To: design group
Subject: kick-off, towed deep-sea search sled

Our ocean research group looks for wrecks and lost equipment on the deep sea floor, and needs an unpowered instrument sled to tow behind its own ship. We'll build one a year for our own expeditions, so our crew must be able to repair it and change its instruments at sea.

**Work**
- Depth to 4,400 m, towed at 1 knot, 9 m above the bottom.
- Photographs of a strip at least 25 m wide, one every 20 s at the fastest and 4,000 a dive. The ship's darkroom takes 35 mm film.
- Also aboard: side-looking sonar at two frequencies, pinger, transponder, magnetometer amplifier, and sensors for depth, attitude, sound speed and gamma rays. Leave a place for one more instrument.
- It will sometimes touch bottom or run into low debris. Instruments mustn't take that blow.

**Ship**
- One 20 mm armoured coaxial cable tows the sled, feeds it 150 to 200 V at 4 A or more, and carries all signals.
- If the feed fails, the instruments must run on for 2 hours.
- The launching well passes 3.0 m long, 1.9 m wide and 1.4 m high, cable aside. The handling gear takes 1,250 kg in air.
- The tow point must bear twice the weight in air, for recovery in a swell. The cable must be free to lean 25 degrees ahead, astern and to either side.
- The sled hangs level within 5 degrees in air, and stands on deck by itself.

**Service**
- Film is changed after every dive, with the sled on deck.
- Any instrument must come out without other equipment being taken down.
- Months of salt water and wet storage lie between overhauls.

**Later addition**
- A sensor boom of 5 kg, its centre of mass 0.5 m behind two M16 studs that stand 230 mm apart at the stern. The place for it must be ready.

Processes and suppliers are open.

## Design

### What depth and a swell ask for

- Pressure at 4,400 m: 1,030 × 9.81 × 4,400 = 44.5 MPa. I rate the housings for 50 MPa and proof-test them at 62.5.
- Weight: I plan for 1,135 kg fully equipped, or 11.1 kN; twice that is 22.2 kN at the tow point.
- Bump at 1 knot: ½ × 1,135 × 0.514² = 150 J. If the guard gives 30 mm, that is about 5 kN on average.
- One sled a year rules out dies and moulds. Stock sections, laser cutting, turning and welding make nearly everything.

### An open box with separate housings

| Choice | Taken | Rejected, and why |
|---|---|---|
| Instruments | 15 sealed tubes | One large hull: the wall grows with the diameter, so it saves no tube weight, and one leak loses everything |
| Frame | 6061-T6 angle, 50 × 50 × 6 | Steel of the same sections: the roughly 205 kg of frame, guards, fins and posts would gain about 390 kg and break the 1,250 kg limit |
| Guards | Solid 40 mm rod | Sealed 40 × 3 tube: 44.5 × 20 / 3 = 297 MPa, above the alloy's yield of about 240 |
| Fins | Leaning out 34° | Upright: in the box's wake. At 45° the tips span 1,932 mm, too wide for the well |

The box is 1,905 long and 787 wide. Bolted half-ring guards close its ends, skids carry it, and four hoops cover the tow point. Each fin has about 0.50 m² and is centred 815 mm behind the tow pin, to hold the heading.

### Tubes at the edge of yield

The tubes are 80 to 220 mm across, of 316 stainless. Aluminium would be lighter, but its ground seal faces would rely on a coating that each opening can scratch, and weight helps to keep a tow cable steep.

The battery tube is worst, with radii of 110 and 75.5 mm: √3 × 50 × 110² / (110² − 75.5²) = 164 MPa. At proof pressure it is 204.7, against a least yield of 205. That leaves no margin for local peaks.

Each cap presses an O-ring onto the tube's ground end, and the sea closes the joint further.

### Two crossed pins for one cable

A rigid eye would bend the cable at its socket. Instead, a link between two crossed pins gives pitch and roll; yaw twists the cable.

At 22.2 kN:
- Each 24.7 mm pin: 11.1 kN × 14 mm / 1,479 mm³ = 105 MPa, against a yield of 205.
- Each bush: 11.1 kN / (25 × 12) = 37 MPa; it is rated for 100. With the cable leaning 25° sideways, the 68 mm link raises one to 22.2 × (cos 25° / 2 + sin 25° × 68 / 33) = 29.4 kN, or 98 MPa, and the pitch pin to 194.
- The aft tow beam, 100 × 20, is nearer the pin and takes 92/130 of the load: 7.86 kN × 357 mm / 29,100 mm³ = 96 MPa at the bolt hole in its middle, against about 105 for welded 6061.

The composite bushes also insulate the steel pins from the aluminium.

### One bolt for each instrument

A post stays on the frame, with a headed stud. The housing's carrier hooks over the stud, and one M12 bolt locks it. The stud is above the centre of gravity, so a hooked housing hangs upright. Acetal saddles and rubber liners keep steel off aluminium, and two zinc anodes protect what still touches. They can't protect a housing that is insulated from them, so each port cap has its own: a hexagon of 67 g of zinc on an M8 stud. That holds 67 × 0.78 = 52 Ah. At an assumed 0.1 A/m², the 0.43 m² of a 180 mm housing uses half of it in about 600 h under water, or 27 dives of 22 h, and then the zinc is renewed.

The sound-speed housing stands in a rod cage on the deck instead, and the magnetometer's lies on the tow beams, with a stud and an M10 bolt of its own. One spare post takes the extra instrument, in a 120 mm housing with its connectors downward, since the magnetometer lies above it.

### One motor turn, one picture

A 115° lens at 9 m sees 2 × 9 × tan 57.5° = 28 m. The port skid begins at about 58° from the camera's axis, just outside the picture.

Three perforations give 14.25 mm of film for a 13.5 mm round image. On a 16-tooth sprocket that is 67.5°, and an 18:96 gear pair turns it into exactly one motor turn. A cam and switch can then stop the motor, without an encoder.

The motor gives 0.12 × 96 / 18 = 0.64 N m at the sprocket, or 0.53 after losses. I allow 10 N of film pull at 12 mm radius, or 0.12 N m. Spindles run in polymer bushes, and a slipping belt winds the take-up.

Each strobe stores ½ × 0.002 × 450² = 202 J, which its 20 W charger replaces in 10 s at best, and in about 15 s with losses.

### Power and signals on one coax

A converter makes 28 V at 6 A at most and charges a 20 Ah nickel-cadmium battery. Commands go down as tones of 7 to 20 kHz; readings come up on carriers of 80 to 200 kHz. Leads run from a junction block beside the tow point and are taped to frame and hoops, clear of the cable's swing.

### Pieces and processes

| Family | Material | Process |
|---|---|---|
| Rails, uprights, beams, posts | 6061-T6 | Sawn, drilled; the box is welded |
| Skids, guards, hoops | 6061-T6 rod and flat | Bent (skids as T4, then aged), sawn, coped, welded |
| Carriers, deck plates | 6061-T6 | Laser-cut, tapped where needed |
| Fins, stays | 5052-H32, 5 mm | Laser-cut, bent at 8 mm radius, which T6 plate could crack at |
| Tubes | 316 | Sawn, honed, end-ground |
| Caps, nose, tow parts, studs | 316 | Turned or sawn, milled |
| Saddles; straps | Acetal; 316 | Laser-cut; bent |
| Reflectors | 316, 1.5 mm | Spun |
| Camera plates; spindles; gears | 6061-T6; 316; brass | Laser-cut; turned; hobbed |
| Circuit boards | FR4 | Etched, soldered |

Connectors, transducers, glass domes, lens, motor, spools, cells and bushes are bought.

### Assembly and service

The box, skids, guards and cage are welded in jigs and painted. Skids, anodes and posts go on first, then the housings from above, then guards, cage, tow joint and fins.

The camera goes in after these, with only the leads to follow, and comes out first: its 190 mm nose passes through the 200 mm between the second hoop and the tow beam. On the bench, one thumb screw frees the spool cover.

The boom's studs stand on a box section at the stern. Doubled by swell, the boom pulls each seat bolt with 0.85 kN, which bends the 6 mm angle leg to about 57 MPa over a 60 mm width.

### Check against the brief

| Target | Verdict |
|---|---|
| 4,400 m | To be tested: the tubes pass on paper only at full wall, so a least wall and a higher certified yield must be ordered; their tapped ends, and the camera nose at an estimated 201 MPa in proof, need the pressure test |
| 25 m strip | Met for the lens: round pictures of 28 m, 10.3 m apart, cover √(28² − 10.3²) = 26 m without gaps; light at the edge to be tested |
| Picture every 20 s | Met by estimate, about 15 s of charging and 2 s of film advance |
| 4,000 pictures | Met: a roll of 84 mm on a 25 mm core holds π/4 × (84² − 25²) / 0.08 = 63.1 m, or 4,430 pictures |
| Instruments, one spare place | Met, but tow cable, cage and magnetometer come off to fill the spare place |
| Feed and signals on one cable | Feed met: 28 V × 6 A + 37 V × 2 A = 242 W, of 150 V × 4 A = 600 W; signals to be tested over the full cable |
| 2 hours without feed | Met, 20 Ah / 6 A = 3.3 h; cold cells give less, but 2 hours take 12 Ah, which leaves 40% for cold, age and losses |
| 3.0 × 1.9 × 1.4 m | Met, 2.65 × 1.70 × 1.22 m |
| 1,250 kg | Not shown: 1,135 kg is an estimate; the changes in this table, the extra instrument and the boom must stay within the other 115 kg, which must be added up first, and the sled is to be weighed with them |
| Twice the weight | Missed with the cable leaning: pins and bushes pass, the aft beam narrowly and only for a pull straight up; a sideways lean leaves the pitch pin and its bushes almost no margin, so the link must be shorter or its bushes further apart; potted socket and welds to be pull-tested. At 25°, 22.2 kN × sin 25° / 4 × 357 mm / 5,800 mm³ = 144 MPa comes on top at the bolt hole, so both beams must be stronger, clear of the tow link and the camera's way out, with a lifting margin still to be worked out |
| Cable lean of 25° | Met, 33° fore and aft, 39.7° sideways |
| Level within 5° | To be tested; estimated offset 15 mm under a pin 235 mm up, 3.7°; the boom can add 7 mm, which makes 5.4°; the new beams and guards and above all the moved magnetometer shift it, so the balance must be worked out again first |
| Stands on deck | Met when set down level: with the skids 367 mm to each side and the centre of mass 523 mm up, it tips at 35°; a hard landing on one corner isn't covered, and its load on the skids must be worked out |
| Low debris | Missed; strobe tops and the transponder's transducer stand above the guards, and the pinger's hangs down to 110 mm above the ground, the camera's glass dome to 145 mm, the four sonar transducers to 153 mm, the 180 mm housings to 162 mm, the strobes' reflectors to 176 mm and the battery housing to 185 mm, where a stone between the skids or under the bow can reach them. Rod guards on the frame must reach past all of these, outside the lens's 115° and the sonar beams, and be bump-tested. That leaves at least 2 × 50 × tan 57.5° = 157 mm open at the dome's tip, where a narrower stone can still strike it; the research group must accept this or a bar across every picture |
| Film change on deck | Met: the 190 mm nose lifts out through 200 mm, and four cap screws and the thumb screw open the camera |
| Each instrument out alone | Missed for six housings under the cage, battery included: the tow cable, which runs up through the cage, the cage's eight bolts and the leads taped to it come off first, and for the pinger the magnetometer too. The cage must split into halves that swing clear of the cable, with the leads taped to the box, and the magnetometer must leave the way out of the pinger and the spare place |
| Salt water | To be tested; 316 can pit in the crevice outside each O-ring, so that crevice is packed with waterproof grease at each overhaul, and the closed housings are hosed with fresh water before storage; for the months at sea each housing has its own zinc anode, which protects only under water |
| Boom | Met on paper for strength, 57 MPa against about 105 for welded 6061; the well leaves 710 mm behind the studs, so the research group must still tell us the boom's length |

Heading under tow also needs a trial, since it rests on the fins and the cable's twist alone.

None of these changes is in the model that follows yet, and there is no release without them.

design.py (build123d, millimetres) builds the pieces and their assembly, and ends with product, the parts list, where each made piece names the folder of its shop programs. Its other words: bodies: what moves as one, the first standing still; joins: how the copies of a body hold; joints: a tree, each at 0 in the pose drawn; holds_by: the pair that keeps a setting, or hand, or load; stops: copies that meet at the end of a range; couples: gears, screws, belts and cables; followers: pushed along until they touch; cables: drawn only; order: each copy with the way it comes from, and how far; show: about six seconds of the product at work; stands: false if it is held, hung or bolted down; mounted: what a wall, door or bench holds; flexes: a piece that bends as the hinge; yearly: how many are made in a year; spec: the ratings, loads, sizes and flows of such a product; drives: what moves each axis; tools: tool points with their payload. Part 1 of 4:

FILE: design.py
"""Towed deep-sea search sled, 1968: a welded aluminium box with bolted guards and fins that carries its
instruments in steel pressure housings. The bow is at -x, port at -y, and the skids stand on z = 0."""
import math
from collections import defaultdict, namedtuple

from build123d import *


# ---------------------------------------------------------------- box frame
BOX_L, BOX_W, BOX_BOTTOM, BOX_TOP = 1905, 787, 203, 762
LEG, WALL = 50, 6
END, SIDE = BOX_L / 2, BOX_W / 2
INNER_W = BOX_W - 2 * WALL
BAY_BOTTOM, BAY_TOP = BOX_BOTTOM + LEG, BOX_TOP - LEG
BAY_H, MID_Z = BAY_TOP - BAY_BOTTOM, (BOX_BOTTOM + BOX_TOP) / 2
FLOOR_Z, ROOF_Z = BOX_BOTTOM + WALL, BOX_TOP - WALL
FORE_X, AFT_X = -602, 272  # heels of the inner uprights
CHANNEL_W, CHANNEL_X = 200, -190
GAUGE = 30  # bolt line from an angle's heel
WING_Y = 208
MOUNT_YS = (-250, -WING_Y, -120, -50, 0, 50, 120, WING_Y, 250)  # mount positions on each cross member
BEAM_H, BEAM_T = 100, 20
BEAM_XS = (-274, -144)
DIAGONAL_SLOPE = 32
GUSSET = 70
EDGE_BREAK = 0.4

# ---------------------------------------------------------------- skids, guards and cage
ROD = 40
RING_R = 367  # the hoops' radius; also half the width of guards and skids
COPE_R, SKEW_COPE_R, EAR = 20.25, 21, 10  # an end coped for a curved rod, and how far its ears stop short of the other rod's axis
FLAT_W, FLAT_T = 50, 10
STRIP_Z = BOX_BOTTOM - FLAT_T
SKID_END, SKID_BEND_R = 925, 160
STRUT_XS = (-650, -200, 250, 700)
BRACE_Z, BRACE_SLOPE = 55, 30
SKID_BOLT_XS = (-425, 25, 475)
PAD_BOTTOM = 110
GUARD_ZS = (140, 232, 480)
GUARD_BOLT_SPAN = 395
GUARD_SIDE_R, GUARD_SIDE_TURN = 325, 45
GUARD_POST_ANGLE, STAY_ANGLE, STAY_Z = 18, 22, 732
CAGE_X, CAGE_L = -182, 945
HOOP_OFFSETS = (-447, -322, 322, 447)
HOOP_LEG, TIE_ANGLE = 64, 45
HOOP_Z = BOX_TOP + WALL + HOOP_LEG
CAGE_BOLT_OFFSETS = (-385, -150, 150, 385)

# ---------------------------------------------------------------- fins
FIN_L, FIN_H, FIN_CORNER = 640, 805, 160
FIN_X = END - FIN_L / 2
FIN_T, FIN_BEND_R, FIN_CANT, FIN_ROOT = 5, 8, 34, 51
FIN_ROOT_PITCH, FIN_ROOT_BOLT = 227, 27
FIN_STAY_PITCH, FIN_STAY_BOLT = 140, 590
FIN_STAY_Z, FIN_STAY_BAR, FIN_STAY_EAR, FIN_STAY_LIP, FIN_STAY_EAR_BOLT = 708, 40, 46, 60, 31

# ---------------------------------------------------------------- tow joint
# The sled's 11.1 kN bend each pin to 52 MPa and load its water-lubricated, insulating bushes with 19 MPa
TOW_X, PITCH_Z, LINK_PITCH = CAGE_X, 758, 68
ROLL_Z = PITCH_Z + LINK_PITCH
LINK, LINK_END_R, FORK_GAP, CHEEK_T, CHEEK_R, CHEEK_RISE = 45, 12, 49, 12, 28, 6
PIN_D, PIN_PLAY, PIN_HEAD_D, PIN_HEAD_H, PIN_FLATS, PIN_THREAD, PIN_THREAD_L = 25, 0.3, 38, 8, 32, 20, 38
EYE_D, EYE_GRIP, EYE_FLANGE_D, EYE_FLANGE_T = 28, 0.08, 35, 1.5
PIN_GRIP = FORK_GAP + 2 * (CHEEK_T + EYE_FLANGE_T)
PIN_WASHER, SPLIT_PIN_D, SPLIT_PIN_AT = (21, 37, 3), 4, 31
SOCKET_D, SOCKET_FOOT, SOCKET_SHOULDER, SOCKET_WAIST_D, SOCKET_WAIST = 90, -30, 42, 48, 74
SOCKET_THROAT_D, SOCKET_NECK_D, SOCKET_NECK, SOCKET_TOP = 38, 28, 130, 172
CONE_D, CONE_TIP_D, CONE_BASE, CONE_TIP, SOCKET_BORE = 42, 26, 34, 115, 20.5  # the basket is four cable diameters long
CONE_STEP = 12  # beyond the boring bar's reach the basket's taper goes on in two drilled steps
CABLE_D, CABLE_TOP = 20, 2100
JUNCTION_Y, JUNCTION_BASE, JUNCTION_TOWER, JUNCTION_TOWER_X = 170, (180, 70, 80), (74, 70, 190), -12
OUTLET_PITCH, OUTLET_L, OUTLET_ROWS, TOWER_ROWS, EARTH_Y = 32, 45, (24, 56), (104, 136, 168), 100  # the sockets face starboard
ANODE, ANODE_YS = (128, 44, 25), (120, WING_Y)

# ---------------------------------------------------------------- pressure housings
# Rated for 50 MPa (4,900 m, the depth limit) and proved at 62.5 MPa, when the bores stay just under the least yield of 205 MPa (158 to 164 at work); they collapse at 89 MPa or more.
Size = namedtuple("Size", "d wall cap screw screw_l screw_r cord crown strap_t clamp_bolt_l ports vent anode")
SMALL = Size(80, 13.5, 30, 4, 40, 36, 2.5, 20, 5, 90, ((0, -17),), (0, 21), (26, 0))
MIDDLE = Size(120, 20, 45, 6, 55, 53, 3.5, 10, 5, 110, ((-15, -22), (15, -22), (14, 26)), (-14, 26), (30, 0))
CAMERA = Size(150, 25, 50, 8, 60, 66, 3.5, 42, 6, 170, ((-16, -35), (16, -35)), (0, 38), (50, 0))
LARGE = Size(180, 30, 55, 8, 70, 79, 3.5, 10, 8, 160, ((-50, 0), (50, 0), (0, -50)), (0, 50), (35, 35))
BATTERY = Size(220, 35, 60, 10, 75, 99, 3.5, 13, 8, 190, ((-30, -35), (30, -35)), (0, 45), (50, 20))
TUBES = {"Strobe tube": (SMALL, 550), "Long tube": (MIDDLE, 500), "Middle tube": (MIDDLE, 400), "Short tube": (MIDDLE, 140),
         "Camera tube": (CAMERA, 370), "Large tube": (LARGE, 540), "Battery tube": (BATTERY, 490)}
HONE = 0.5  # the tubes are cold-drawn for honing, and so much comes off their walls
CAP_RIM, CAP_CHAMFER, SPIGOT_L, SPIGOT_PLAY, LEAD_IN = 4, 2, 12, 0.5, 1
GROOVES = {2.5: (1.25, 3.3, 1.9), 3.5: (2, 4.6, 2.7)}  # O-ring cord: land inside the groove, its width and depth
PORT_D, PORT_PITCH, PORT_THREAD_L, PLUG_H = 16, 1.5, 15, 62  # M16 x 1.5 bulkhead connector
VENT_D, VENT_L = 8, 10
HOISTED, EYE_BOLT, EYE_BOLT_L = (CAMERA, LARGE, BATTERY), 12, 20.5  # DIN 580 M12 lifting eye, 340 kg
ZINC_FLATS, ZINC_H, ZINC_STUD, ZINC_STUD_L = 19, 30, 8, 10  # each housing's own anode, on its port cap

# One-bolt mounts: the carrier's keyhole drops over a stud on the post, 85 or more above the housing's centre of gravity
Post = namedtuple("Post", "name depth hook")
MOUNT, END_MOUNT, BOW_MOUNT, CAMERA_MOUNT = Post("Mount post", 40, 620), Post("End post", 45, 680), Post("Bow post", 80, 680), Post("Camera post", 15, 540)
POST_W, POST_GAP = 50, 6  # the ends stand clear of the angles' root fillets
POST_BOTTOM, POST_TOP = FLOOR_Z + WALL + POST_GAP, ROOF_Z - WALL - POST_GAP
LOCK_DROP, HOOK_DROP, LOCK_REACH, LOCK_WASHER_T = 120, 22, 15, 2.5
STUD_NECK_D, STUD_NECK_L, STUD_HEAD_D, STUD_HEAD_H, STUD_FLATS, STUD_PLAY = 14, 13, 22, 6, 19, 1
STUD_THREAD, STUD_THREAD_L, STUD_RELIEF_D, STUD_RELIEF_L = 10, 16, 7.7, 2.65
CARRIER_T, SPINE_W, ARM_W = 12, 60, 40
CLAMP_W, SADDLE_WRAP = 25, 45
STRAP_WRAP, STRAP_BEND_R, STRAP_EAR = 60, 12, 11
LINER_T, LINER_SQUEEZE = 3, 0.6
STROBE_CLAMP_ZS, PROGRAMMER_CLAMP_Z, LOW_CLAMP_Z, CAMERA_CLAMP_Z = (310, 525, 740), 630, 375, 460
STROBE_TOP, PROGRAMMER_TOP, MIDDLE_TOP, CAMERA_TOP, LARGE_TOP, BATTERY_TOP = 830, 835, 685, 715, 765, 745  # the tubes' upper ends
DECK_Y, DECK_LOCK_Y, DECK_TUBE_X, DECK_CLAMP_XS = -250, -165, -420, (-335, -75)  # the housing that lies on the tow beams

# Caged housing under the forward hoops, and the stern fittings
CAGED_X, CAGED_Y, STOOL_W, STOOL_H, STOOL_L, STOOL_BOLT_Y = -612, -130, 50, 80, 180, 72
STAND_D, FOOT_PLATE_T, HEAD_PLATE_T, HEAD_PLATE_BORE, HEAD_ROOM = 184, 12, 10, 88, 12
CAGE_ROD_R, CAGE_ROD_ANGLES, CAGE_ROD_L = 78, (25, 155, 205, 335), 265
SEAT_W, SEAT_H, SEAT_WALL, SEAT_L = 100, 80, 8, 300
SEAT_X = END - WALL - LEG + SEAT_W / 2
BOOM_STUD_D, BOOM_STUD_X, BOOM_STUD_Y, BOOM_STUD_L, BOOM_STUD_TOP = 16, 965, 115, 210, 1019
DEPTH_SENSOR_Y = -275
SONAR_Y, SONAR_W, SONAR_H, SONAR_LUG = 325, 40, 40, 12
INLINE_D, INLINE_L, INLINE_ANGLE, INLINE_TURN = 36, 110, 9, 243  # the connector that is taped to the third hoop

# ---------------------------------------------------------------- chassis inside the housings
BOARD_L, BOARD_W, BOARD_T, BOARD_HOLE = 140, 50, 1.6, 3.2
BOARD_HOLES = [(x, y) for x in (-65, 65) for y in (-20.5, 20.5)]
BOARD_WINDOW = (118, 40)
TERMINALS = {"J1": (52, -8), "J3": (52, 8), "J2": (-52, -8), "J4": (-52, 8)}
CARD_T, CARD_BEND_R, CARD_FACE, CARD_TOE, CARD_NECK_W, CARD_NECK_L = 3, 3, -5, 14, 40, 12
CARD_FEET = ((-12, 7), (12, 7))
WIRE_WINDOW, WIRE_WINDOW_DROP = (28, 14), 21
# Distances below the cap: the boards' centres; the units' centres with the spans of their lugs.
# A long frame has a second foot for a disc that slides in the bore; in a strobe that disc is the lamp's base.
Card = namedtuple("Card", "name size width length boards units steady")
STROBE_CARD = Card("Strobe", SMALL, 50, 504, (102,), ((220, 60), (372, 220)), True)
MIDDLE_CARD = Card("Middle", MIDDLE, 70, 262, (102,), ((220, 60),), False)
LONG_CARD = Card("Long", MIDDLE, 70, 420, (102, 257), ((375, 60),), True)
LARGE_CARD = Card("Large", LARGE, 100, 480, (102, 257), ((410, 110),), True)
STEADY_T, STEADY_PLAY, LUG_T, FUSE_SPAN = 5, 2, 2, 36
CELL_D, CELL_RING_R, PACK_H, PACKS = 44, 51, 135, 3
DISC_D, DISC_T, DISC_DROP, TIE_ROD_R, TIE_ROD_L, TIE_ROD_SEAT = 149, 6, 16, 57.6, 465, 12  # the rods nest between the cells
TIE_ROD_GAPS, CELL_WIRE_R = (0, 2, 4), 66

# Strobe: the dome's flange lies on an O-ring in the cap's recess, and the reflector holds it down
LAMP_BORE, LAMP_DOME_D, LAMP_DOME_WALL, LAMP_FLANGE_D, LAMP_FLANGE_T, LAMP_SEAT_PLAY, LAMP_SEAL_ID = 20, 44, 8, 56, 6, 0.4, 34
REFLECTOR_T, REFLECTOR_FLAT_R, REFLECTOR_BEND_R, REFLECTOR_FLARE, REFLECTOR_SIDE, REFLECTOR_BORE = 1.5, 41, 8, 8, 66, 46

# Camera: heights from the lower end of its tube
# At the proof pressure the nose reaches 201 MPa beside its screw holes.
NOSE_L, NOSE_D, NOSE_FOOT, NOSE_NECK_D, NOSE_CHAMBER_D, NOSE_FLOOR, NOSE_BORE = 150, 190, 45, 160, 88, 28, 66
NOSE_SPIGOT_L, NOSE_FUNNEL, NOSE_SCREW_L, NOSE_HEAD_ROOM, SPANNER_HOLE, SPANNER_HOLE_Z = 6, 4, 150, (14, 10), (12, 10), -79
DOME_R, DOME_WALL, DOME_FLANGE_D, DOME_FLANGE_T, DOME_SEAL_ID = 50, 15, 112, 8, 80
DOME_RING_D, DOME_RING_T, DOME_RING_SCREW_R = 180, 25, 76
PLATE_W, PLATE_NECK_W, PLATE_T, PLATE_GAP, NECK_TOP, COVER_BOTTOM, COVER_TOP = 84, 70, 4, 40, 4, 16, 172
CHASSIS_TOP = TUBES["Camera tube"][1] - SPIGOT_L
HEAD_BLOCK, HEAD_SCREW_X, BLOCK_SCREW_X = (60, 12), 10, 21
GATE_BLOCK, GATE_SCREW_X, GATE_BACK, GATE_BACK_SCREW_X, GATE_BACK_BEVEL, GATE_Z = (48, 18), 17, (44, 8), 15, 30, -92
FILM_W, FILM_T, CHANNEL_PLAY, CHANNEL_DEPTH, RELIEF_W, RELIEF_DEPTH, APERTURE = 35, 0.08, 0.4, 0.18, 25, 0.6, 13.5  # 35 mm thin-base film, three perforations a frame
PERFORATION_Y, DATA_HEAD_AT, DATA_HEAD_D = 14.1, (9.5, -8), 5  # time and frame number are written between two frames
LENS_THREAD, LENS_PITCH, LENS_THREAD_L, LENS_D = 25, 0.75, 8, 32
BAFFLE_D, BAFFLE_T, BAFFLE_PLAY, BAFFLE_CHAMFER, BAFFLE_SCREW_X, LIGHT_SEAL = 87, 6, 0.4, 2, 20, (66, 82, 8)
MODULE, PINION_TEETH, WHEEL_TEETH, BACKLASH = 0.6, 18, 96, 0.08
SPROCKET_AT, TAKE_UP_AT, SUPPLY_AT, FILM_BOARD_Z = (0, -58), (2, 56), (0, 156), 275  # the take-up stands aside for the film that passes it
SPROCKET_D, SPROCKET_TEETH, SPOOL_D, SPOOL_W, SUPPLY_ROLL_D, TAKE_UP_ROLL_D = 24, 16, 85, 37, 78, 40
GUIDE_D, GATE_GUIDE_X, IDLER_AT, COVER_POSTS, COVER_SCREW_AT = 8, 29, (29, -30), ((-37, 106), (-37, 22)), (0, 106)
GUIDES = [(k * GATE_GUIDE_X, GATE_Z - CHANNEL_DEPTH + (FILM_T + GUIDE_D) / 2) for k in (-1, 1)] + [IDLER_AT]
COVER_PIN_D, COVER_PIN_L = 4, 6
KEEPER_D, KEEPER_GAP, KEEPER_ANGLE, KEEPER_GROOVE = 10, 0.4, 215, (3.15, 1.5)
MESH, MOTOR_LEAN = MODULE * (PINION_TEETH + WHEEL_TEETH) / 2, 360 / (PINION_TEETH + WHEEL_TEETH)  # the motor leans away from the film
MOTOR_D, MOTOR_L, MOTOR_BOSS_D, MOTOR_SCREW_X, MOTOR_SHAFT_D, MOTOR_SHAFT_L, MOTOR_FLAT = 25, 38, 7, 8.5, 4, 22, 1.5
MOTOR_WIRE_AT, DATA_WIRE_AT, GROMMET_D = (23, -6), (20, -75), 9
SPINDLE_D, SPINDLE_L, SPINDLE_FLAT, JOURNAL_D, JOURNAL_PLAY, JOURNAL_FLAT, END_PLAY = 8, 76, 3, 6, 0.04, 2.5, 0.1
PULLEY_SEAT_D, PULLEY_FLAT = 5, 2
BUSH_WALL, BUSH_GRIP, BUSH_FLANGE_T, BUSH_FLANGE_D, DRAG_WASHER_T = 1, 0.06, 1, 12, 0.5
DRIVE_Y, WHEEL_T, RIM_T, HUB_D, HUB_END, SET_SCREW_AT = 27, 4, 5, 14, 11, 8
CAM_D, CAM_T, CAM_DROP, CAM_Y, CAM_HUB_D, CAM_HUB_END, CAM_SET_SCREW_AT = 16, 4.5, 1, 32.5, 12, 9.5, 7
SWITCH_BODY, SWITCH_RISE, SWITCH_HOLES, SWITCH_BLOCK_T = (20, 10, 6.5), 9, ((-2, 7), (7.5, 7)), 8  # holes from the plunger
BELT_CORD, GROOVE_D, LARGE_PULLEY_D, SMALL_PULLEY_D = 2.5, 3, 24, 18

# ---------------------------------------------------------------- standard threads and heads
PITCH = {2: 0.4, 3: 0.5, 4: 0.7, 5: 0.8, 6: 1, 8: 1.25, 10: 1.5, 12: 1.75, 20: 2.5}
TAP_DRILL = {2: 1.6, 3: 2.5, 4: 3.3, 5: 4.2, 6: 5, 8: 6.8, 10: 8.5, 12: 10.2}
CLEARANCE = {2: 2.4, 3: 3.4, 4: 4.5, 5: 5.5, 6: 6.6, 8: 9, 10: 11, 12: 13, 16: 17.5}
HEXAGON = {6: (10, 4, 5.2), 8: (13, 5.3, 6.8), 10: (16, 6.4, 8.4), 12: (18, 7.5, 10.8), 16: (24, 10, 14.8), 20: (30, 12.5, 18)}  # across flats, head, nut
SOCKET_HEAD = {2: (3.8, 1.5), 4: (7, 3), 5: (8.5, 4), 6: (10, 5), 8: (13, 6), 10: (16, 8)}  # head, key

X, Y, Z = Vector(1, 0, 0), Vector(0, 1, 0), Vector(0, 0, 1)
BASE = (Align.CENTER, Align.CENTER, Align.MIN)
HANGING = (Align.CENTER, Align.CENTER, Align.MAX)


def sin(degrees):
    return math.sin(math.radians(degrees))


def cos(degrees):
    return math.cos(math.radians(degrees))


def tan(degrees):
    return math.tan(math.radians(degrees))


def polar(r, angle):
    return r * cos(angle), r * sin(angle)


# ================================================================ features that many pieces share
Bore = namedtuple("Bore", "at along d depth blind thread pitch thread_l ream lead_in", defaults=(False, None, None, None, None, 0))


def clear(at, along, screw, depth):
    return Bore(at, along, CLEARANCE[screw], depth)


def tapped(at, along, screw, depth):
    return Bore(at, along, TAP_DRILL[screw], depth, False, screw, PITCH[screw], depth)


def blind_tapped(at, along, screw, depth):
    return Bore(at, along, TAP_DRILL[screw], depth + 3 * PITCH[screw], True, screw, PITCH[screw], depth)


def reamed(at, along, d, depth, lead_in=0):
    return Bore(at, along, round(d - 0.2, 1) if d < 13 else d - 0.5, depth, ream=d, lead_in=lead_in)


def drill(holes):
    """Cuts the holes from the part that is being built; a blind one ends in the drill's point."""
    for hole in holes:
        mouth = Plane(hole.at, z_dir=hole.along)
        with Locations(mouth):
            Cylinder((hole.ream or hole.d) / 2, hole.depth, align=BASE, mode=Mode.SUBTRACT)
            if hole.thread:
                Cylinder(hole.thread / 2, hole.thread_l, align=BASE, mode=Mode.SUBTRACT)
            if hole.lead_in:
                Cone(hole.ream / 2 + hole.lead_in, hole.ream / 2 - hole.lead_in, 2 * hole.lead_in, align=BASE, mode=Mode.SUBTRACT)
        if hole.blind:
            with Locations(mouth.offset(hole.depth)):
                Cone(hole.d / 2, 0, hole.d / 2 * tan(31), align=BASE, mode=Mode.SUBTRACT)


def section_sketch(section):
    """A stock section, w along the sketch's x and h along its y."""
    kind, w, h, wall = (section.get(key) for key in ("type", "w", "h", "wall"))
    with BuildSketch(mode=Mode.PRIVATE) as sketch:
        if kind == "round":
            Circle(section["d"] / 2)
        elif kind == "angle":
            Rectangle(w, wall, align=Align.MIN)
            Rectangle(wall, h, align=Align.MIN)
        elif kind == "channel":
            Rectangle(w, h, align=(Align.CENTER, Align.MIN))
            with Locations((0, wall)):
                Rectangle(w - 2 * wall, h, align=(Align.CENTER, Align.MIN), mode=Mode.SUBTRACT)
        elif kind == "box":
            RectangleRounded(w, h, wall)
            Rectangle(w - 2 * wall, h - 2 * wall, mode=Mode.SUBTRACT)
        else:
            Rectangle(w, h)
    return sketch.sketch


Cope = namedtuple("Cope", "x lean r")  # the other rod's axis crosses at x, leaning from z toward x
Length = namedtuple("Length", "section start end holes start_cut end_cut copes", defaults=((), (0, 0), (0, 0), ()))
SPARE = 80


def cut_length(length):
    """Stock along x: its two end cuts (mitre, bevel), its copes and its holes."""
    with BuildPart() as part:
        extrude(Plane.YZ.offset(length.start - SPARE) * section_sketch(length.section), length.end - length.start + 2 * SPARE, dir=X)
        for x, (mitre, bevel), keep in ((length.start, length.start_cut, Keep.TOP), (length.end, length.end_cut, Keep.BOTTOM)):
            split(bisect_by=Plane((x, 0, 0), z_dir=(1, -tan(mitre), -tan(bevel))), keep=keep)
        for cope in length.copes:
            with Locations((cope.x, 0, 0)):
                Cylinder(cope.r, 4 * ROD, rotation=(0, cope.lean, 0), mode=Mode.SUBTRACT)
        drill(length.holes)
    return part.part


def centred(section, length, holes=()):
    return Length(section, -length / 2, length / 2, holes)


def bar(w, h):
    return {"type": "rect", "w": w, "h": h}


def plate(outline, thickness, holes=()):
    with BuildPart() as part:
        extrude(outline, thickness, dir=Z)
        drill(holes)
    return part.part


def turned(profile, holes=()):
    """A closed (radius, z) profile revolved about z."""
    with BuildPart() as part:
        with BuildSketch(Plane.XZ):
            Polygon(*profile, align=None)
        revolve(axis=Axis.Z)
        drill(holes)
    return part.part


Bent = namedtuple("Bent", "start heading moves")  # in the xy plane; a move is a feed, or (degrees to the left, radius)


def bent_path(bent):
    here, way = Vector(*bent.start), Vector(*polar(1, bent.heading))
    with BuildLine(mode=Mode.PRIVATE) as path:
        for move in bent.moves:
            edge = JernArc(here, way, move[1], move[0]) if isinstance(move, tuple) else Line(here, here + way * move)
            here, way = edge @ 1, edge % 1
    return path.wire()


def bent_stock(section, bent):
    way = Vector(*polar(1, bent.heading))
    with BuildPart() as part:
        sweep(Plane(Vector(*bent.start), x_dir=Z.cross(way), z_dir=way) * section_sketch(section), bent_path(bent))
    return part.part


# ================================================================ box frame
ANGLE = {"type": "angle", "w": LEG, "h": LEG, "wall": WALL}  # heel on x; the flat leg lies along y, the web along z
ROUND = {"type": "round", "d": ROD}
ROD_GAUGE = SIDE - RING_R
FIN_ROOT_XS = [FIN_X + k * FIN_ROOT_PITCH for k in (-1, 0, 1)]
FIN_EAR_XS = [FIN_X + k * FIN_STAY_PITCH for k in (-1, 1)]
FIN_EAR_Z = FIN_STAY_Z + FIN_STAY_EAR_BOLT
CAGE_BOLT_XS = [CAGE_X + offset for offset in CAGE_BOLT_OFFSETS]
POST_BOLT_ZS = (FLOOR_Z + GAUGE, ROOF_Z - GAUGE)
STOOL_BOLT_YS = [CAGED_Y + k * STOOL_BOLT_Y for k in (-1, 1)]


def lower_rail(hand):
    return centred(ANGLE, BOX_L, [clear((hand * x, ROD_GAUGE, 0), Z, 12, WALL) for x in SKID_BOLT_XS]
                   + [clear((hand * x, 0, FIN_ROOT_BOLT), Y, 10, WALL) for x in FIN_ROOT_XS])


def top_rail(hand):
    return centred(ANGLE, BOX_L, [clear((hand * x, ROD_GAUGE, 0), Z, 12, WALL) for x in CAGE_BOLT_XS]
                   + [clear((hand * x, 0, BOX_TOP - FIN_EAR_Z), Y, 10, WALL) for x in FIN_EAR_XS])


PORT_LOWER_RAIL, STARBOARD_LOWER_RAIL = lower_rail(1), lower_rail(-1)
PORT_TOP_RAIL, STARBOARD_TOP_RAIL = top_rail(-1), top_rail(1)
UPRIGHT = centred(ANGLE, BAY_H)
CORNER_UPRIGHT = centred(ANGLE, BAY_H, [clear((k * GUARD_BOLT_SPAN / 2, 0, ROD_GAUGE), Y, 12, WALL) for k in (-1, 1)])
CROSS_MEMBER = centred(ANGLE, INNER_W, [clear((y, 0, GAUGE), Y, 12, WALL) for y in MOUNT_YS])
DECK_MEMBER = centred(ANGLE, INNER_W, CROSS_MEMBER.holes + [clear((k * y, GAUGE, 0), Z, 12, WALL)
                                                            for y in (*STOOL_BOLT_YS, BOOM_STUD_Y, DEPTH_SENSOR_Y) for k in (-1, 1)])
SIDE_CHANNEL = centred({"type": "channel", "w": CHANNEL_W, "h": LEG, "wall": WALL}, BAY_H)
TOW_BEAM = centred(bar(BEAM_T, BEAM_H), INNER_W,
                   [clear((y, -BEAM_T / 2, BEAM_H / 2 - GAUGE), Y, 12, BEAM_T) for y in (-250, -50, 0, WING_Y, 250)]
                   + [blind_tapped((y, 0, BEAM_H / 2), -Z, 10, 20) for y in (DECK_Y + 30, DECK_LOCK_Y, JUNCTION_Y)]
                   + [blind_tapped((EARTH_Y, 0, BEAM_H / 2), -Z, 6, 14)])

AFT_BAY = END - LEG - AFT_X
DIAGONAL_L = AFT_BAY / cos(DIAGONAL_SLOPE)
CROSSING = 90 - 2 * DIAGONAL_SLOPE
DIAGONAL = Length(ANGLE, 0, DIAGONAL_L, (), (0, -DIAGONAL_SLOPE), (0, -DIAGONAL_SLOPE))
UPPER_STUB = Length(ANGLE, 0, DIAGONAL_L / 2, (), (0, DIAGONAL_SLOPE), (0, -CROSSING))
LOWER_STUB = Length(ANGLE, DIAGONAL_L / 2 + LEG / cos(CROSSING), DIAGONAL_L, (), (0, -CROSSING), (0, DIAGONAL_SLOPE))
SHELF_FROM, SHELF_TO = -END + WALL + LEG, FORE_X - WALL - LEG
CHEEK_FROM, CHEEK_TO = BEAM_XS[0] + BEAM_T / 2 - TOW_X, BEAM_XS[1] - BEAM_T / 2 - TOW_X
CHEEK_HOLES = [reamed((0, 0, CHEEK_T), -Z, EYE_D, CHEEK_T, LEAD_IN / 2)]


def make_port_lower_rail():
    return cut_length(PORT_LOWER_RAIL)


def make_starboard_lower_rail():
    return cut_length(STARBOARD_LOWER_RAIL)


def make_port_top_rail():
    return cut_length(PORT_TOP_RAIL)


def make_starboard_top_rail():
    return cut_length(STARBOARD_TOP_RAIL)


def make_upright():
    return cut_length(UPRIGHT)


def make_corner_upright():
    return cut_length(CORNER_UPRIGHT)


def make_cross_member():
    return cut_length(CROSS_MEMBER)


def make_deck_member():
    return cut_length(DECK_MEMBER)


def make_side_channel():
    return cut_length(SIDE_CHANNEL)


def make_tow_beam():
    return cut_length(TOW_BEAM)


def make_diagonal():
    return cut_length(DIAGONAL)


def make_upper_stub():
    return cut_length(UPPER_STUB)


def make_lower_stub():
    return cut_length(LOWER_STUB)


def shelf_outline():
    with BuildSketch(mode=Mode.PRIVATE) as sketch:
        Rectangle(SHELF_TO - SHELF_FROM, INNER_W)
    return sketch.sketch


def make_shelf():
    return plate(shelf_outline(), WALL)


def gusset_outline():
    with BuildSketch(mode=Mode.PRIVATE) as sketch:
        Polygon((0, 0), (GUSSET, 0), (GUSSET, WALL), (WALL, GUSSET), (0, GUSSET), align=None)
    return sketch.sketch


def make_gusset():
    return plate(gusset_outline(), WALL)


def tow_cheek_outline():
    top = ROOF_Z - PITCH_Z
    with BuildSketch(mode=Mode.PRIVATE) as sketch:
        Polygon((CHEEK_FROM, top - BEAM_H), (CHEEK_TO, top - BEAM_H), (CHEEK_TO, top), (CHEEK_FROM, top), align=None)
        with Locations((0, CHEEK_RISE)):
            Circle(CHEEK_R)
            Rectangle(2 * CHEEK_R, CHEEK_R, align=(Align.CENTER, Align.MAX))
    return sketch.sketch


def make_tow_cheek():
    return plate(tow_cheek_outline(), CHEEK_T, CHEEK_HOLES)


# ================================================================ skids, guards and cage
def coped_both_ends(pitch):
    return Length(ROUND, EAR, pitch - EAR, copes=(Cope(0, 0, COPE_R), Cope(pitch, 0, COPE_R)))


FLAT = bar(FLAT_W, FLAT_T)
SKID_RISE = STRIP_Z - ROD / 2
SKID = Bent((-SKID_END, SKID_RISE), -90, (SKID_RISE - SKID_BEND_R, (90, SKID_BEND_R), 2 * (SKID_END - SKID_BEND_R),
                                         (90, SKID_BEND_R), SKID_RISE - SKID_BEND_R))
SKID_STRIP = centred(FLAT, BOX_L, [clear((x, 0, FLAT_T / 2), -Z, 12, FLAT_T) for x in SKID_BOLT_XS])
SKID_TIE = centred(FLAT, 2 * RING_R - FLAT_W, [tapped((k * SONAR_Y, 0, FLAT_T / 2), -Z, 8, FLAT_T) for k in (-1, 1)])
SKID_STRUT = Length(ROUND, EAR, SKID_RISE, copes=(Cope(0, 0, ROD / 2),))
SKID_BRACE = Length(ROUND, EAR / cos(BRACE_SLOPE), (STRIP_Z - BRACE_Z) / sin(BRACE_SLOPE), (),
                    (0, BRACE_SLOPE), (0, BRACE_SLOPE - 90), (Cope(0, BRACE_SLOPE, ROD / 2),))

GUARD_NOSE_R = (RING_R - GUARD_SIDE_R * (1 - cos(GUARD_SIDE_TURN))) / cos(GUARD_SIDE_TURN)
GUARD_NOSE = Pos((GUARD_SIDE_R - GUARD_NOSE_R) * sin(GUARD_SIDE_TURN), 0)  # the centre of the flatter arc at the nose
GUARD_RING = Bent((0, -RING_R), 0, ((GUARD_SIDE_TURN, GUARD_SIDE_R), (180 - 2 * GUARD_SIDE_TURN, GUARD_NOSE_R), (GUARD_SIDE_TURN, GUARD_SIDE_R)))
GUARD_PAD = Length(FLAT, PAD_BOTTOM, BOX_TOP, [clear((MID_Z + k * GUARD_BOLT_SPAN / 2, 0, FLAT_T / 2), -Z, 12, FLAT_T) for k in (-1, 1)])
SHORT_GUARD_POST = coped_both_ends(GUARD_ZS[1] - GUARD_ZS[0])
LONG_GUARD_POST = coped_both_ends(GUARD_ZS[2] - GUARD_ZS[1])


def guard_stay(hand):
    """A stay from the top ring up to a pad, and its place in the guard, whose x points away from the box."""
    tangent = Vector(-sin(STAY_ANGLE), hand * cos(STAY_ANGLE))
    foot = GUARD_NOSE.position + Vector(*polar(GUARD_NOSE_R, hand * STAY_ANGLE), GUARD_ZS[2]) - tangent * (ROD / 2)
    run = Vector(0, hand * RING_R, STAY_Z) - foot
    along = run.normalized()
    place = Plane(foot, x_dir=along, z_dir=(tangent - along * tangent.dot(along)).normalized())
    lean = math.degrees(math.asin(tangent.dot(along)))
    pad_cut = tuple(math.degrees(math.atan(-way.X / along.X)) for way in (place.y_dir, place.z_dir))
    return Length(ROUND, EAR / cos(lean), run.length, (), (0, lean), pad_cut, (Cope(0, lean, SKEW_COPE_R),)), Location(place)


LEFT_GUARD_STAY, RIGHT_GUARD_STAY = guard_stay(1)[0], guard_stay(-1)[0]
HOOP = Bent((RING_R, -HOOP_LEG), 90, (HOOP_LEG, (180, RING_R), HOOP_LEG))
CAGE_POST = Bent((RING_R, -HOOP_LEG), 90, (HOOP_LEG, (TIE_ANGLE - math.degrees(EAR / RING_R), RING_R)))
CAGE_RAIL = centred(ANGLE, CAGE_L, [clear((x, ROD_GAUGE, 0), Z, 12, WALL) for x in CAGE_BOLT_OFFSETS])
SHORT_TIE = coped_both_ends(HOOP_OFFSETS[1] - HOOP_OFFSETS[0])
LONG_TIE = coped_both_ends(HOOP_OFFSETS[2] - HOOP_OFFSETS[1])


def make_skid():
    return bent_stock(ROUND, SKID)


def make_skid_strip():
    return cut_length(SKID_STRIP)


def make_skid_tie():
    return cut_length(SKID_TIE)


def make_skid_strut():
    return cut_length(SKID_STRUT)


def make_skid_brace():
    return cut_length(SKID_BRACE)


def make_guard_ring():
    return bent_stock(ROUND, GUARD_RING)


def make_guard_pad():
    return cut_length(GUARD_PAD)


def make_short_guard_post():
    return cut_length(SHORT_GUARD_POST)


def make_long_guard_post():
    return cut_length(LONG_GUARD_POST)


def make_left_guard_stay():
    return cut_length(LEFT_GUARD_STAY)


def make_right_guard_stay():
    return cut_length(RIGHT_GUARD_STAY)


def make_hoop():
    return bent_stock(ROUND, HOOP)


def make_cage_post():
    with BuildPart() as part:
        add(bent_stock(ROUND, CAGE_POST))
        with Locations(polar(RING_R, TIE_ANGLE)):
            Cylinder(ROD / 2, 2 * ROD, mode=Mode.SUBTRACT)
    return part.part


def make_cage_rail():
    return cut_length(CAGE_RAIL)


def make_short_tie():
    return cut_length(SHORT_TIE)


def make_long_tie():
    return cut_length(LONG_TIE)


# ================================================================ fins
def folded_strip(width, thickness, radius, middle):
    """Sheet of that width along x, folded along the (y, z) line through the middle of its thickness."""
    with BuildPart() as part:
        with BuildLine(Plane.YZ) as path:
            FilletPolyline(*middle, radius=radius + thickness / 2)
        start = Vector(0, *middle[0])
        with BuildSketch(Plane(start, x_dir=X, z_dir=Vector(0, *middle[1]) - start)):
            Rectangle(width, thickness)
        sweep(path=path.wire())
    return part.part


FIN_UP, FIN_OUT = Vector(0, cos(FIN_CANT), sin(FIN_CANT)), Vector(0, -sin(FIN_CANT), cos(FIN_CANT))
FIN_KNEE = Vector(0, FIN_ROOT, 0)
FIN_HOLES = ([clear((k * FIN_ROOT_PITCH, FIN_ROOT_BOLT, 0), Z, 10, FIN_T) for k in (-1, 0, 1)]
             + [clear(FIN_KNEE + FIN_UP * FIN_STAY_BOLT + X * (k * FIN_STAY_PITCH), FIN_OUT, 10, FIN_T) for k in (-1, 0, 1)])


def make_fin():
    """The root lies on the rail at z = 0; the blade leans out toward +z."""
    tip = FIN_KNEE + FIN_UP * FIN_H + FIN_OUT * (FIN_T / 2)
    knee = (FIN_ROOT - FIN_T / 2 * tan(FIN_CANT / 2), FIN_T / 2)
    with BuildPart() as part:
        add(folded_strip(FIN_L, FIN_T, FIN_BEND_R, [(0, FIN_T / 2), knee, (tip.Y, tip.Z)]))
        fillet(part.edges().filter_by(Axis((0, 0, 0), FIN_OUT)).sort_by(Axis.Y)[-2:], FIN_CORNER)
        drill(FIN_HOLES)
    return part.part


STAY_RISE = FIN_STAY_Z - BOX_BOTTOM - FIN_ROOT
STAY_HEEL = Vector(0, STAY_RISE * tan(FIN_CANT), 0)  # where the stay's underside would meet the fin
STAY_UP, STAY_IN = Vector(0, sin(FIN_CANT), cos(FIN_CANT)), Vector(0, -cos(FIN_CANT), sin(FIN_CANT))
STAY_LIP_BOLT = FIN_STAY_BOLT - STAY_RISE / cos(FIN_CANT)
STAY_W, STAY_OPENING = 2 * FIN_STAY_PITCH + FIN_STAY_BAR, 2 * FIN_STAY_PITCH - FIN_STAY_BAR
STAY_NOTCH, STAY_NOTCH_R = round(STAY_HEEL.Y) - FIN_STAY_BAR, 15
FIN_STAY_HOLES = ([clear((k * FIN_STAY_PITCH, 0, FIN_STAY_EAR_BOLT), Y, 10, FIN_T) for k in (-1, 1)]
                  + [clear(STAY_HEEL + STAY_UP * STAY_LIP_BOLT + X * (k * FIN_STAY_PITCH), STAY_IN, 10, FIN_T) for k in (-1, 0, 1)])


def make_fin_stay():
    """Two arms with ears on the top rail (y = 0), and a lip behind the fin."""
    tip = STAY_HEEL + STAY_UP * FIN_STAY_LIP + STAY_IN * (FIN_T / 2)
    knee = (STAY_HEEL.Y - FIN_T / 2 * tan((90 - FIN_CANT) / 2), FIN_T / 2)
    with BuildPart() as part:
        add(folded_strip(STAY_W, FIN_T, FIN_BEND_R, [(FIN_T / 2, FIN_STAY_EAR), (FIN_T / 2, FIN_T / 2), knee, (tip.Y, tip.Z)]))
        with BuildSketch():
            RectangleRounded(STAY_OPENING, 2 * STAY_NOTCH, STAY_NOTCH_R)
        extrude(amount=2 * FIN_STAY_EAR, both=True, mode=Mode.SUBTRACT)
        drill(FIN_STAY_HOLES)
    return part.part


# ================================================================ tow joint
LINK_HOLES = [reamed((0, -LINK / 2, 0), Y, EYE_D, LINK, LEAD_IN / 2), reamed((-LINK / 2, 0, LINK_PITCH), X, EYE_D, LINK, LEAD_IN / 2)]
FORK_W = FORK_GAP + 2 * CHEEK_T
SOCKET_OUTSIDE = [(SOCKET_D / 2, SOCKET_FOOT), (SOCKET_D / 2, SOCKET_SHOULDER), (SOCKET_WAIST_D / 2, SOCKET_WAIST), (SOCKET_THROAT_D / 2, CONE_TIP),
                  (SOCKET_NECK_D / 2, SOCKET_NECK), (SOCKET_NECK_D / 2, SOCKET_TOP)]
BASKET = [(CONE_D / 2, CONE_BASE), *[(CONE_TIP_D / 2 + wider, CONE_TIP - steps * CONE_STEP) for wider, steps in ((2, 2), (1, 2), (1, 1), (0, 1), (0, 0))]]
SOCKET_INSIDE = [(CONE_D / 2, SOCKET_FOOT), *BASKET, (SOCKET_BORE / 2, CONE_TIP), (SOCKET_BORE / 2, SOCKET_TOP - 8), (SOCKET_BORE / 2 + 2, SOCKET_TOP)]  # the mouth is belled
SOCKET_HOLES = [reamed((-FORK_W / 2, 0, 0), X, EYE_D, FORK_W, LEAD_IN / 2)]
PIN_SHANK, PIN_RELIEF_D, PIN_RELIEF_L = PIN_GRIP + 0.5, 16.4, 4
PIN_TIP = PIN_SHANK + PIN_THREAD_L
PIN_R = (PIN_D - PIN_PLAY) / 2
PIN_HOLES = [Bore((-PIN_THREAD / 2, 0, PIN_SHANK + SPLIT_PIN_AT), X, SPLIT_PIN_D, PIN_THREAD)]


def make_tow_link():
    with BuildPart() as part:
        with Locations((0, 0, -LINK / 2)):
            Box(LINK, LINK, LINK_PITCH + LINK, align=BASE)
        fillet(part.edges().filter_by(Axis.Y).group_by(Axis.Z)[0], LINK_END_R)
        fillet(part.edges().filter_by(Axis.X).group_by(Axis.Z)[-1], LINK_END_R)
        drill(LINK_HOLES)
    return part.part


def make_tow_socket():
    with BuildPart() as part:
        add(turned(SOCKET_OUTSIDE + SOCKET_INSIDE[::-1]))
        with Locations((0, 0, CONE_BASE)):
            Box(FORK_GAP, SOCKET_D, SOCKET_D, align=HANGING, mode=Mode.SUBTRACT)
        with Locations(*[(k * (FORK_W + FORK_GAP) / 2, 0, CONE_BASE) for k in (-1, 1)]):
            Box(FORK_GAP, SOCKET_D, SOCKET_D, align=HANGING, mode=Mode.SUBTRACT)
        drill(SOCKET_HOLES)
    return part.part


def make_tow_pin():
    """The head bears at z = 0, and the shank runs along +z to a shoulder for washer and nut; a split pin stands behind the nut."""
    head, thread, relief = PIN_HEAD_D / 2, PIN_THREAD / 2, PIN_RELIEF_D / 2
    with BuildPart() as part:
        add(turned([(0, -PIN_HEAD_H), (head, -PIN_HEAD_H), (head, 0), (PIN_R, 0), (PIN_R, PIN_SHANK - 0.4), (PIN_R - 0.4, PIN_SHANK),
                    (relief, PIN_SHANK), (relief, PIN_SHANK + PIN_RELIEF_L), (thread, PIN_SHANK + PIN_RELIEF_L),
                    (thread, PIN_TIP - 1.6), (thread - 1.6, PIN_TIP), (0, PIN_TIP)]))
        with Locations(*[(0, k * PIN_FLATS, 0) for k in (-1, 1)]):
            Box(PIN_HEAD_D, PIN_FLATS, PIN_HEAD_H, align=HANGING, mode=Mode.SUBTRACT)
        drill(PIN_HOLES)
    return part.part


def make_tow_cable():
    """The armour is spread and potted into a cone in the socket."""
    return turned([(0, CONE_BASE), *BASKET, (CABLE_D / 2, CONE_TIP), (CABLE_D / 2, CABLE_TOP - ROLL_Z), (0, CABLE_TOP - ROLL_Z)])


# Where the leads plug into the junction block, as (x, z): the base's two rows and then the tower's three, each from forward to aft
OUTLETS = ([(k * OUTLET_PITCH, z) for z in OUTLET_ROWS for k in range(-2, 3)]
           + [(JUNCTION_TOWER_X + k * OUTLET_PITCH / 2, z) for z in TOWER_ROWS for k in (-1, 1)])
INLET = (JUNCTION_TOWER_X, TOWER_ROWS[0])  # on the port face, for the tow cable's conductor


def make_junction_block():
    """Each socket is drawn with its plug."""
    span, face = BEAM_XS[1] - BEAM_XS[0], JUNCTION_BASE[1] / 2
    plug = stepped((22, 0), (22, 6), (18, 6), (18, 10), (21, 10), (21, 28), (11, OUTLET_L))
    with BuildPart() as part:
        Box(*JUNCTION_BASE, align=BASE)
        with Locations((JUNCTION_TOWER_X, 0, 0)):
            Box(*JUNCTION_TOWER, align=BASE)
        fillet(part.edges().filter_by(Axis.Z), 6)
        with Locations(*[Plane((x, face, z), z_dir=Y) for x, z in OUTLETS], Plane((INLET[0], -face, INLET[1]), z_dir=-Y)):
            add(plug)
        drill([clear((k * span / 2, 0, 0), Z, 10, JUNCTION_BASE[2]) for k in (-1, 1)])
    return part.part


# ================================================================ mounts
def post(kind):
    """It stands along x; the frame's bolts go into its back (-z), the stud into its face."""
    depth, back, face = kind.depth, -kind.depth / 2, kind.depth / 2
    bolts = [blind_tapped((z, 0, back), Z, 12, 40) if kind is BOW_MOUNT else tapped((z, 0, back), Z, 12, depth) for z in POST_BOLT_ZS]
    seat = (kind.hook, 0, face), -Z, STUD_THREAD
    stud = tapped(*seat, depth) if kind is CAMERA_MOUNT else blind_tapped(*seat, STUD_THREAD_L + 4)
    return Length(bar(POST_W, depth), POST_BOTTOM, POST_TOP, [*bolts, clear((kind.hook - LOCK_DROP, 0, back), Z, 12, depth), stud])


MOUNT_POST, END_POST, BOW_POST, CAMERA_POST = (post(kind) for kind in (MOUNT, END_MOUNT, BOW_MOUNT, CAMERA_MOUNT))


def strap_r(size):
    return size.d / 2 + LINER_T - LINER_SQUEEZE + size.strap_t / 2


def strap_knee(size):
    """Where a strap's ears begin: height of their middle above the tube's axis, and distance to the side."""
    reach = strap_r(size) + STRAP_BEND_R
    return reach * cos(STRAP_WRAP) - STRAP_BEND_R, reach * sin(STRAP_WRAP)


def clamp_offset(size):
    return math.ceil(strap_knee(size)[1] + 11)


def strap(size):
    height, knee = strap_knee(size)
    tip = clamp_offset(size) + STRAP_EAR
    return Bent((height, -tip), 90, (tip - knee, (-STRAP_WRAP, STRAP_BEND_R), (2 * STRAP_WRAP, strap_r(size)), (-STRAP_WRAP, STRAP_BEND_R), tip - knee))


def ear_top(size):
    return strap_knee(size)[0] + size.strap_t / 2


def strap_holes(size):
    return [clear((ear_top(size), k * clamp_offset(size), 0), -X, 10, size.strap_t) for k in (-1, 1)]


def make_strap(size):
    with BuildPart() as part:
        add(bent_stock(bar(size.strap_t, CLAMP_W), strap(size)))
        drill(strap_holes(size))
    return part.part


def make_liner(size):
    """It is drawn at its free thickness; the strap squeezes it."""
    with BuildPart() as part:
        with BuildSketch(Plane.XZ):
            with Locations((size.d / 2, 0)):
                Rectangle(LINER_T, CLAMP_W, align=(Align.MIN, Align.CENTER))
        revolve(axis=Axis.Z, revolution_arc=2 * STRAP_WRAP)
    return part.part


def saddle_height(size):
    return size.crown + round(size.d / 2 * (1 - cos(SADDLE_WRAP)))


def saddle_outline(size):
    with BuildSketch(mode=Mode.PRIVATE) as sketch:
        with Locations((-size.d / 2 - size.crown, 0)):
            Rectangle(saddle_height(size), 2 * (clamp_offset(size) + STRAP_EAR), align=(Align.MIN, Align.CENTER))
        Circle(size.d / 2, mode=Mode.SUBTRACT)
    return sketch.sketch


def saddle_holes(size):
    return [clear((-size.d / 2 - size.crown, k * clamp_offset(size), CLAMP_W / 2), X, 10, saddle_height(size)) for k in (-1, 1)]


def make_saddle(size):
    return plate(saddle_outline(size), CLAMP_W, saddle_holes(size))


Carrier = namedtuple("Carrier", "name size clamps hook lock top")  # (across, along) for the hook and the lock bolt


def upright_carrier(name, size, kind, top, *clamps):
    return Carrier(f"{name} carrier", size, clamps, (0, kind.hook), (0, kind.hook - LOCK_DROP), top)


def ledge(top):
    """The uppermost saddle lies against the cap's rim, so the housing hangs on that and not on friction."""
    return top - CLAMP_W / 2


STROBE_CARRIER = upright_carrier("Strobe", SMALL, BOW_MOUNT, STROBE_TOP, *STROBE_CLAMP_ZS)
LONG_CARRIER = upright_carrier("Long", MIDDLE, END_MOUNT, PROGRAMMER_TOP, LOW_CLAMP_Z, PROGRAMMER_CLAMP_Z, ledge(PROGRAMMER_TOP))
MIDDLE_CARRIER = upright_carrier("Middle", MIDDLE, MOUNT, MIDDLE_TOP, LOW_CLAMP_Z, ledge(MIDDLE_TOP))
CAMERA_CARRIER = upright_carrier("Camera", CAMERA, CAMERA_MOUNT, CAMERA_TOP, CAMERA_CLAMP_Z, ledge(CAMERA_TOP))
LARGE_CARRIER = upright_carrier("Large", LARGE, MOUNT, LARGE_TOP, LOW_CLAMP_Z, ledge(LARGE_TOP))
BATTERY_CARRIER = upright_carrier("Battery", BATTERY, MOUNT, BATTERY_TOP, LOW_CLAMP_Z, ledge(BATTERY_TOP))

DECK_CARRIER = Carrier("Deck carrier", MIDDLE, DECK_CLAMP_XS, (-30, BEAM_XS[1]), (DECK_Y - DECK_LOCK_Y, BEAM_XS[0]), None)


def carrier_outline(carrier):
    (hook_x, hook_y), (lock_x, lock_y) = carrier.hook, carrier.lock
    low, high = min(carrier.clamps[0], lock_y) - ARM_W / 2, carrier.clamps[-1] + ARM_W / 2
    with BuildSketch(mode=Mode.PRIVATE) as sketch:
        with Locations((hook_x / 2, low)):
            Rectangle(SPINE_W + abs(hook_x), high - low, align=(Align.CENTER, Align.MIN))
        with Locations(*[(0, along) for along in carrier.clamps]):
            Rectangle(2 * (clamp_offset(carrier.size) + STRAP_EAR), ARM_W)
        if lock_x:
            with Locations((lock_x / 2, lock_y)):
                Rectangle(abs(lock_x) + ARM_W, ARM_W)
        fillet(sketch.vertices(), 6)
        with Locations((hook_x, hook_y - (HOOK_DROP + STUD_PLAY) / 2)):
            SlotCenterToCenter(HOOK_DROP, STUD_NECK_D + STUD_PLAY, rotation=90, mode=Mode.SUBTRACT)
        with Locations((hook_x, hook_y - HOOK_DROP)):
            Circle(STUD_HEAD_D / 2 + STUD_PLAY, mode=Mode.SUBTRACT)
    return sketch.sketch


def carrier_holes(carrier):
    lock = clear((*carrier.lock, 0), Z, 10, CARRIER_T) if carrier is DECK_CARRIER else tapped((*carrier.lock, 0), Z, 12, CARRIER_T)
    return [lock] + [tapped((k * clamp_offset(carrier.size), along, 0), Z, 10, CARRIER_T) for along in carrier.clamps for k in (-1, 1)]


def make_carrier(carrier):
    return plate(carrier_outline(carrier), CARRIER_T, carrier_holes(carrier))


STUD_TOP = STUD_NECK_L + STUD_HEAD_H


def make_hook_stud():
    """Its neck seats on the post at z = 0; two flats on the head take a spanner."""
    thread, relief, neck, head = STUD_THREAD / 2, STUD_RELIEF_D / 2, STUD_NECK_D / 2, STUD_HEAD_D / 2
    with BuildPart() as part:
        add(turned([(0, -STUD_THREAD_L), (thread - 1, -STUD_THREAD_L), (thread, 1 - STUD_THREAD_L), (thread, -STUD_RELIEF_L), (relief, -STUD_RELIEF_L),
                    (relief, 0), (neck, 0), (neck, STUD_NECK_L), (head, STUD_NECK_L), (head, STUD_TOP), (0, STUD_TOP)]))
        with Locations(*[(0, k * STUD_FLATS, STUD_TOP) for k in (-1, 1)]):
            Box(STUD_HEAD_D, STUD_FLATS, STUD_HEAD_H, align=HANGING, mode=Mode.SUBTRACT)
    return part.part


def make_mount_post():
    return cut_length(MOUNT_POST)


def make_bow_post():
    return cut_length(BOW_POST)


def make_end_post():
    return cut_length(END_POST)


def make_camera_post():
    return cut_length(CAMERA_POST)


def make_strobe_strap():
    return make_strap(SMALL)


def make_strobe_saddle():
    return make_saddle(SMALL)


def make_strobe_carrier():
    return make_carrier(STROBE_CARRIER)


def make_middle_strap():
    return make_strap(MIDDLE)


def make_middle_saddle():
    return make_saddle(MIDDLE)


def make_middle_carrier():
    return make_carrier(MIDDLE_CARRIER)


def make_long_carrier():
    return make_carrier(LONG_CARRIER)


def make_camera_strap():
    return make_strap(CAMERA)


def make_camera_saddle():
    return make_saddle(CAMERA)


def make_camera_carrier():
    return make_carrier(CAMERA_CARRIER)


def make_large_strap():
    return make_strap(LARGE)


def make_large_saddle():
    return make_saddle(LARGE)


def make_large_carrier():
    return make_carrier(LARGE_CARRIER)


def make_battery_strap():
    return make_strap(BATTERY)


def make_battery_saddle():
    return make_saddle(BATTERY)


def make_battery_carrier():
    return make_carrier(BATTERY_CARRIER)


def make_deck_carrier():
    return make_carrier(DECK_CARRIER)


# ================================================================ housings
def bore_r(size):
    return size.d / 2 - size.wall + HONE


def screw_circle(size):
    return [polar(size.screw_r, 45 + 90 * k) for k in range(4)]


def seal_id(size):
    return 2 * (bore_r(size) + GROOVES[size.cord][0])


def tube_holes(size, length):
    depth = size.screw_l - size.cap + 2 * PITCH[size.screw]
    return [blind_tapped((*at, z), way, size.screw, depth) for z, way in ((0, Z), (length, -Z)) for at in screw_circle(size)]


def make_tube(size, length):
    """Seamless tube with a honed bore; its ground ends are the seal faces."""
    with BuildPart() as part:
        with BuildSketch():
            Circle(size.d / 2)
            Circle(bore_r(size), mode=Mode.SUBTRACT)
        extrude(amount=length)
        drill(tube_holes(size, length))
    return part.part


def seal_groove(inner_d, cord, face_z, way):
    """Cuts the face groove for an O-ring of that bore into the part that is being built."""
    _, width, depth = GROOVES[cord]
    ring = turned([(inner_d / 2, face_z), (inner_d / 2 + width, face_z), (inner_d / 2 + width, face_z + way * depth), (inner_d / 2, face_z + way * depth)])
    add(ring, mode=Mode.SUBTRACT)


def cap_profile(size):
    """From the spigot's end to the outer face; the seal face is z = 0."""
    spigot, rim = bore_r(size) - SPIGOT_PLAY / 2, size.d / 2 + CAP_RIM
    return [(spigot - LEAD_IN, -SPIGOT_L), (spigot, -SPIGOT_L + LEAD_IN), (spigot, 0), (rim - LEAD_IN, 0), (rim, LEAD_IN),
            (rim, size.cap - CAP_CHAMFER), (rim - CAP_CHAMFER, size.cap)]


def cap_screw_holes(size):
    return [clear((*at, size.cap), -Z, size.screw, size.cap) for at in screw_circle(size)]


def cell_gap(k):
    return polar(TIE_ROD_R if k in TIE_ROD_GAPS else CELL_WIRE_R, 360 / 7 * k)


def port_cap_holes(size):
    """Connector ports, the vent, the anode and the lifting eye from outside; the chassis' screws from inside."""
    through = size.cap + SPIGOT_L
    inside = {CAMERA: [(5, 12, (k * HEAD_SCREW_X, 0)) for k in (-1, 1)],
              BATTERY: [(6, TIE_ROD_SEAT + 2, cell_gap(k)) for k in TIE_ROD_GAPS] + [(3, 6, (k * FUSE_SPAN / 2, 0)) for k in (-1, 1)],
              }.get(size, [(4, 10, at) for at in CARD_FEET])
    return ([Bore((*at, size.cap), -Z, PORT_D - PORT_PITCH, through, False, PORT_D, PORT_PITCH, PORT_THREAD_L + 3) for at in size.ports]
            + [tapped((*size.vent, size.cap), -Z, VENT_D, through)._replace(thread_l=VENT_L + 3)]
            + [blind_tapped((*size.anode, size.cap), -Z, ZINC_STUD, ZINC_STUD_L + 2)]
            + [blind_tapped((0, 0, size.cap), -Z, EYE_BOLT, EYE_BOLT_L + 3.5)] * (size in HOISTED)
            + [blind_tapped((*at, -SPIGOT_L), Z, screw, depth) for screw, depth, at in inside])


def make_cap(size, holes=()):
    with BuildPart() as part:
        add(turned([(0, -SPIGOT_L), *cap_profile(size), (0, size.cap)]))
        seal_groove(seal_id(size), size.cord, 0, 1)
        drill([*cap_screw_holes(size), *holes])
    return part.part


LAMP_SEAT_D, LAMP_SEAT = LAMP_FLANGE_D + LAMP_SEAT_PLAY, SMALL.cap - LAMP_FLANGE_T
LAMP_CAP_HOLES = [Bore((0, 0, SMALL.cap), -Z, LAMP_BORE, SMALL.cap + SPIGOT_L), Bore((0, 0, SMALL.cap), -Z, LAMP_SEAT_D, LAMP_FLANGE_T)]


def make_lamp_cap():
    with BuildPart() as part:
        add(make_cap(SMALL, LAMP_CAP_HOLES))
        seal_groove(LAMP_SEAL_ID, SMALL.cord, LAMP_SEAT, -1)
    return part.part


def make_strobe_port_cap():
    return make_cap(SMALL, port_cap_holes(SMALL))


def make_middle_port_cap():
    return make_cap(MIDDLE, port_cap_holes(MIDDLE))


def make_camera_port_cap():
    return make_cap(CAMERA, port_cap_holes(CAMERA))


def make_large_port_cap():
    return make_cap(LARGE, port_cap_holes(LARGE))


def make_battery_port_cap():
    return make_cap(BATTERY, port_cap_holes(BATTERY))
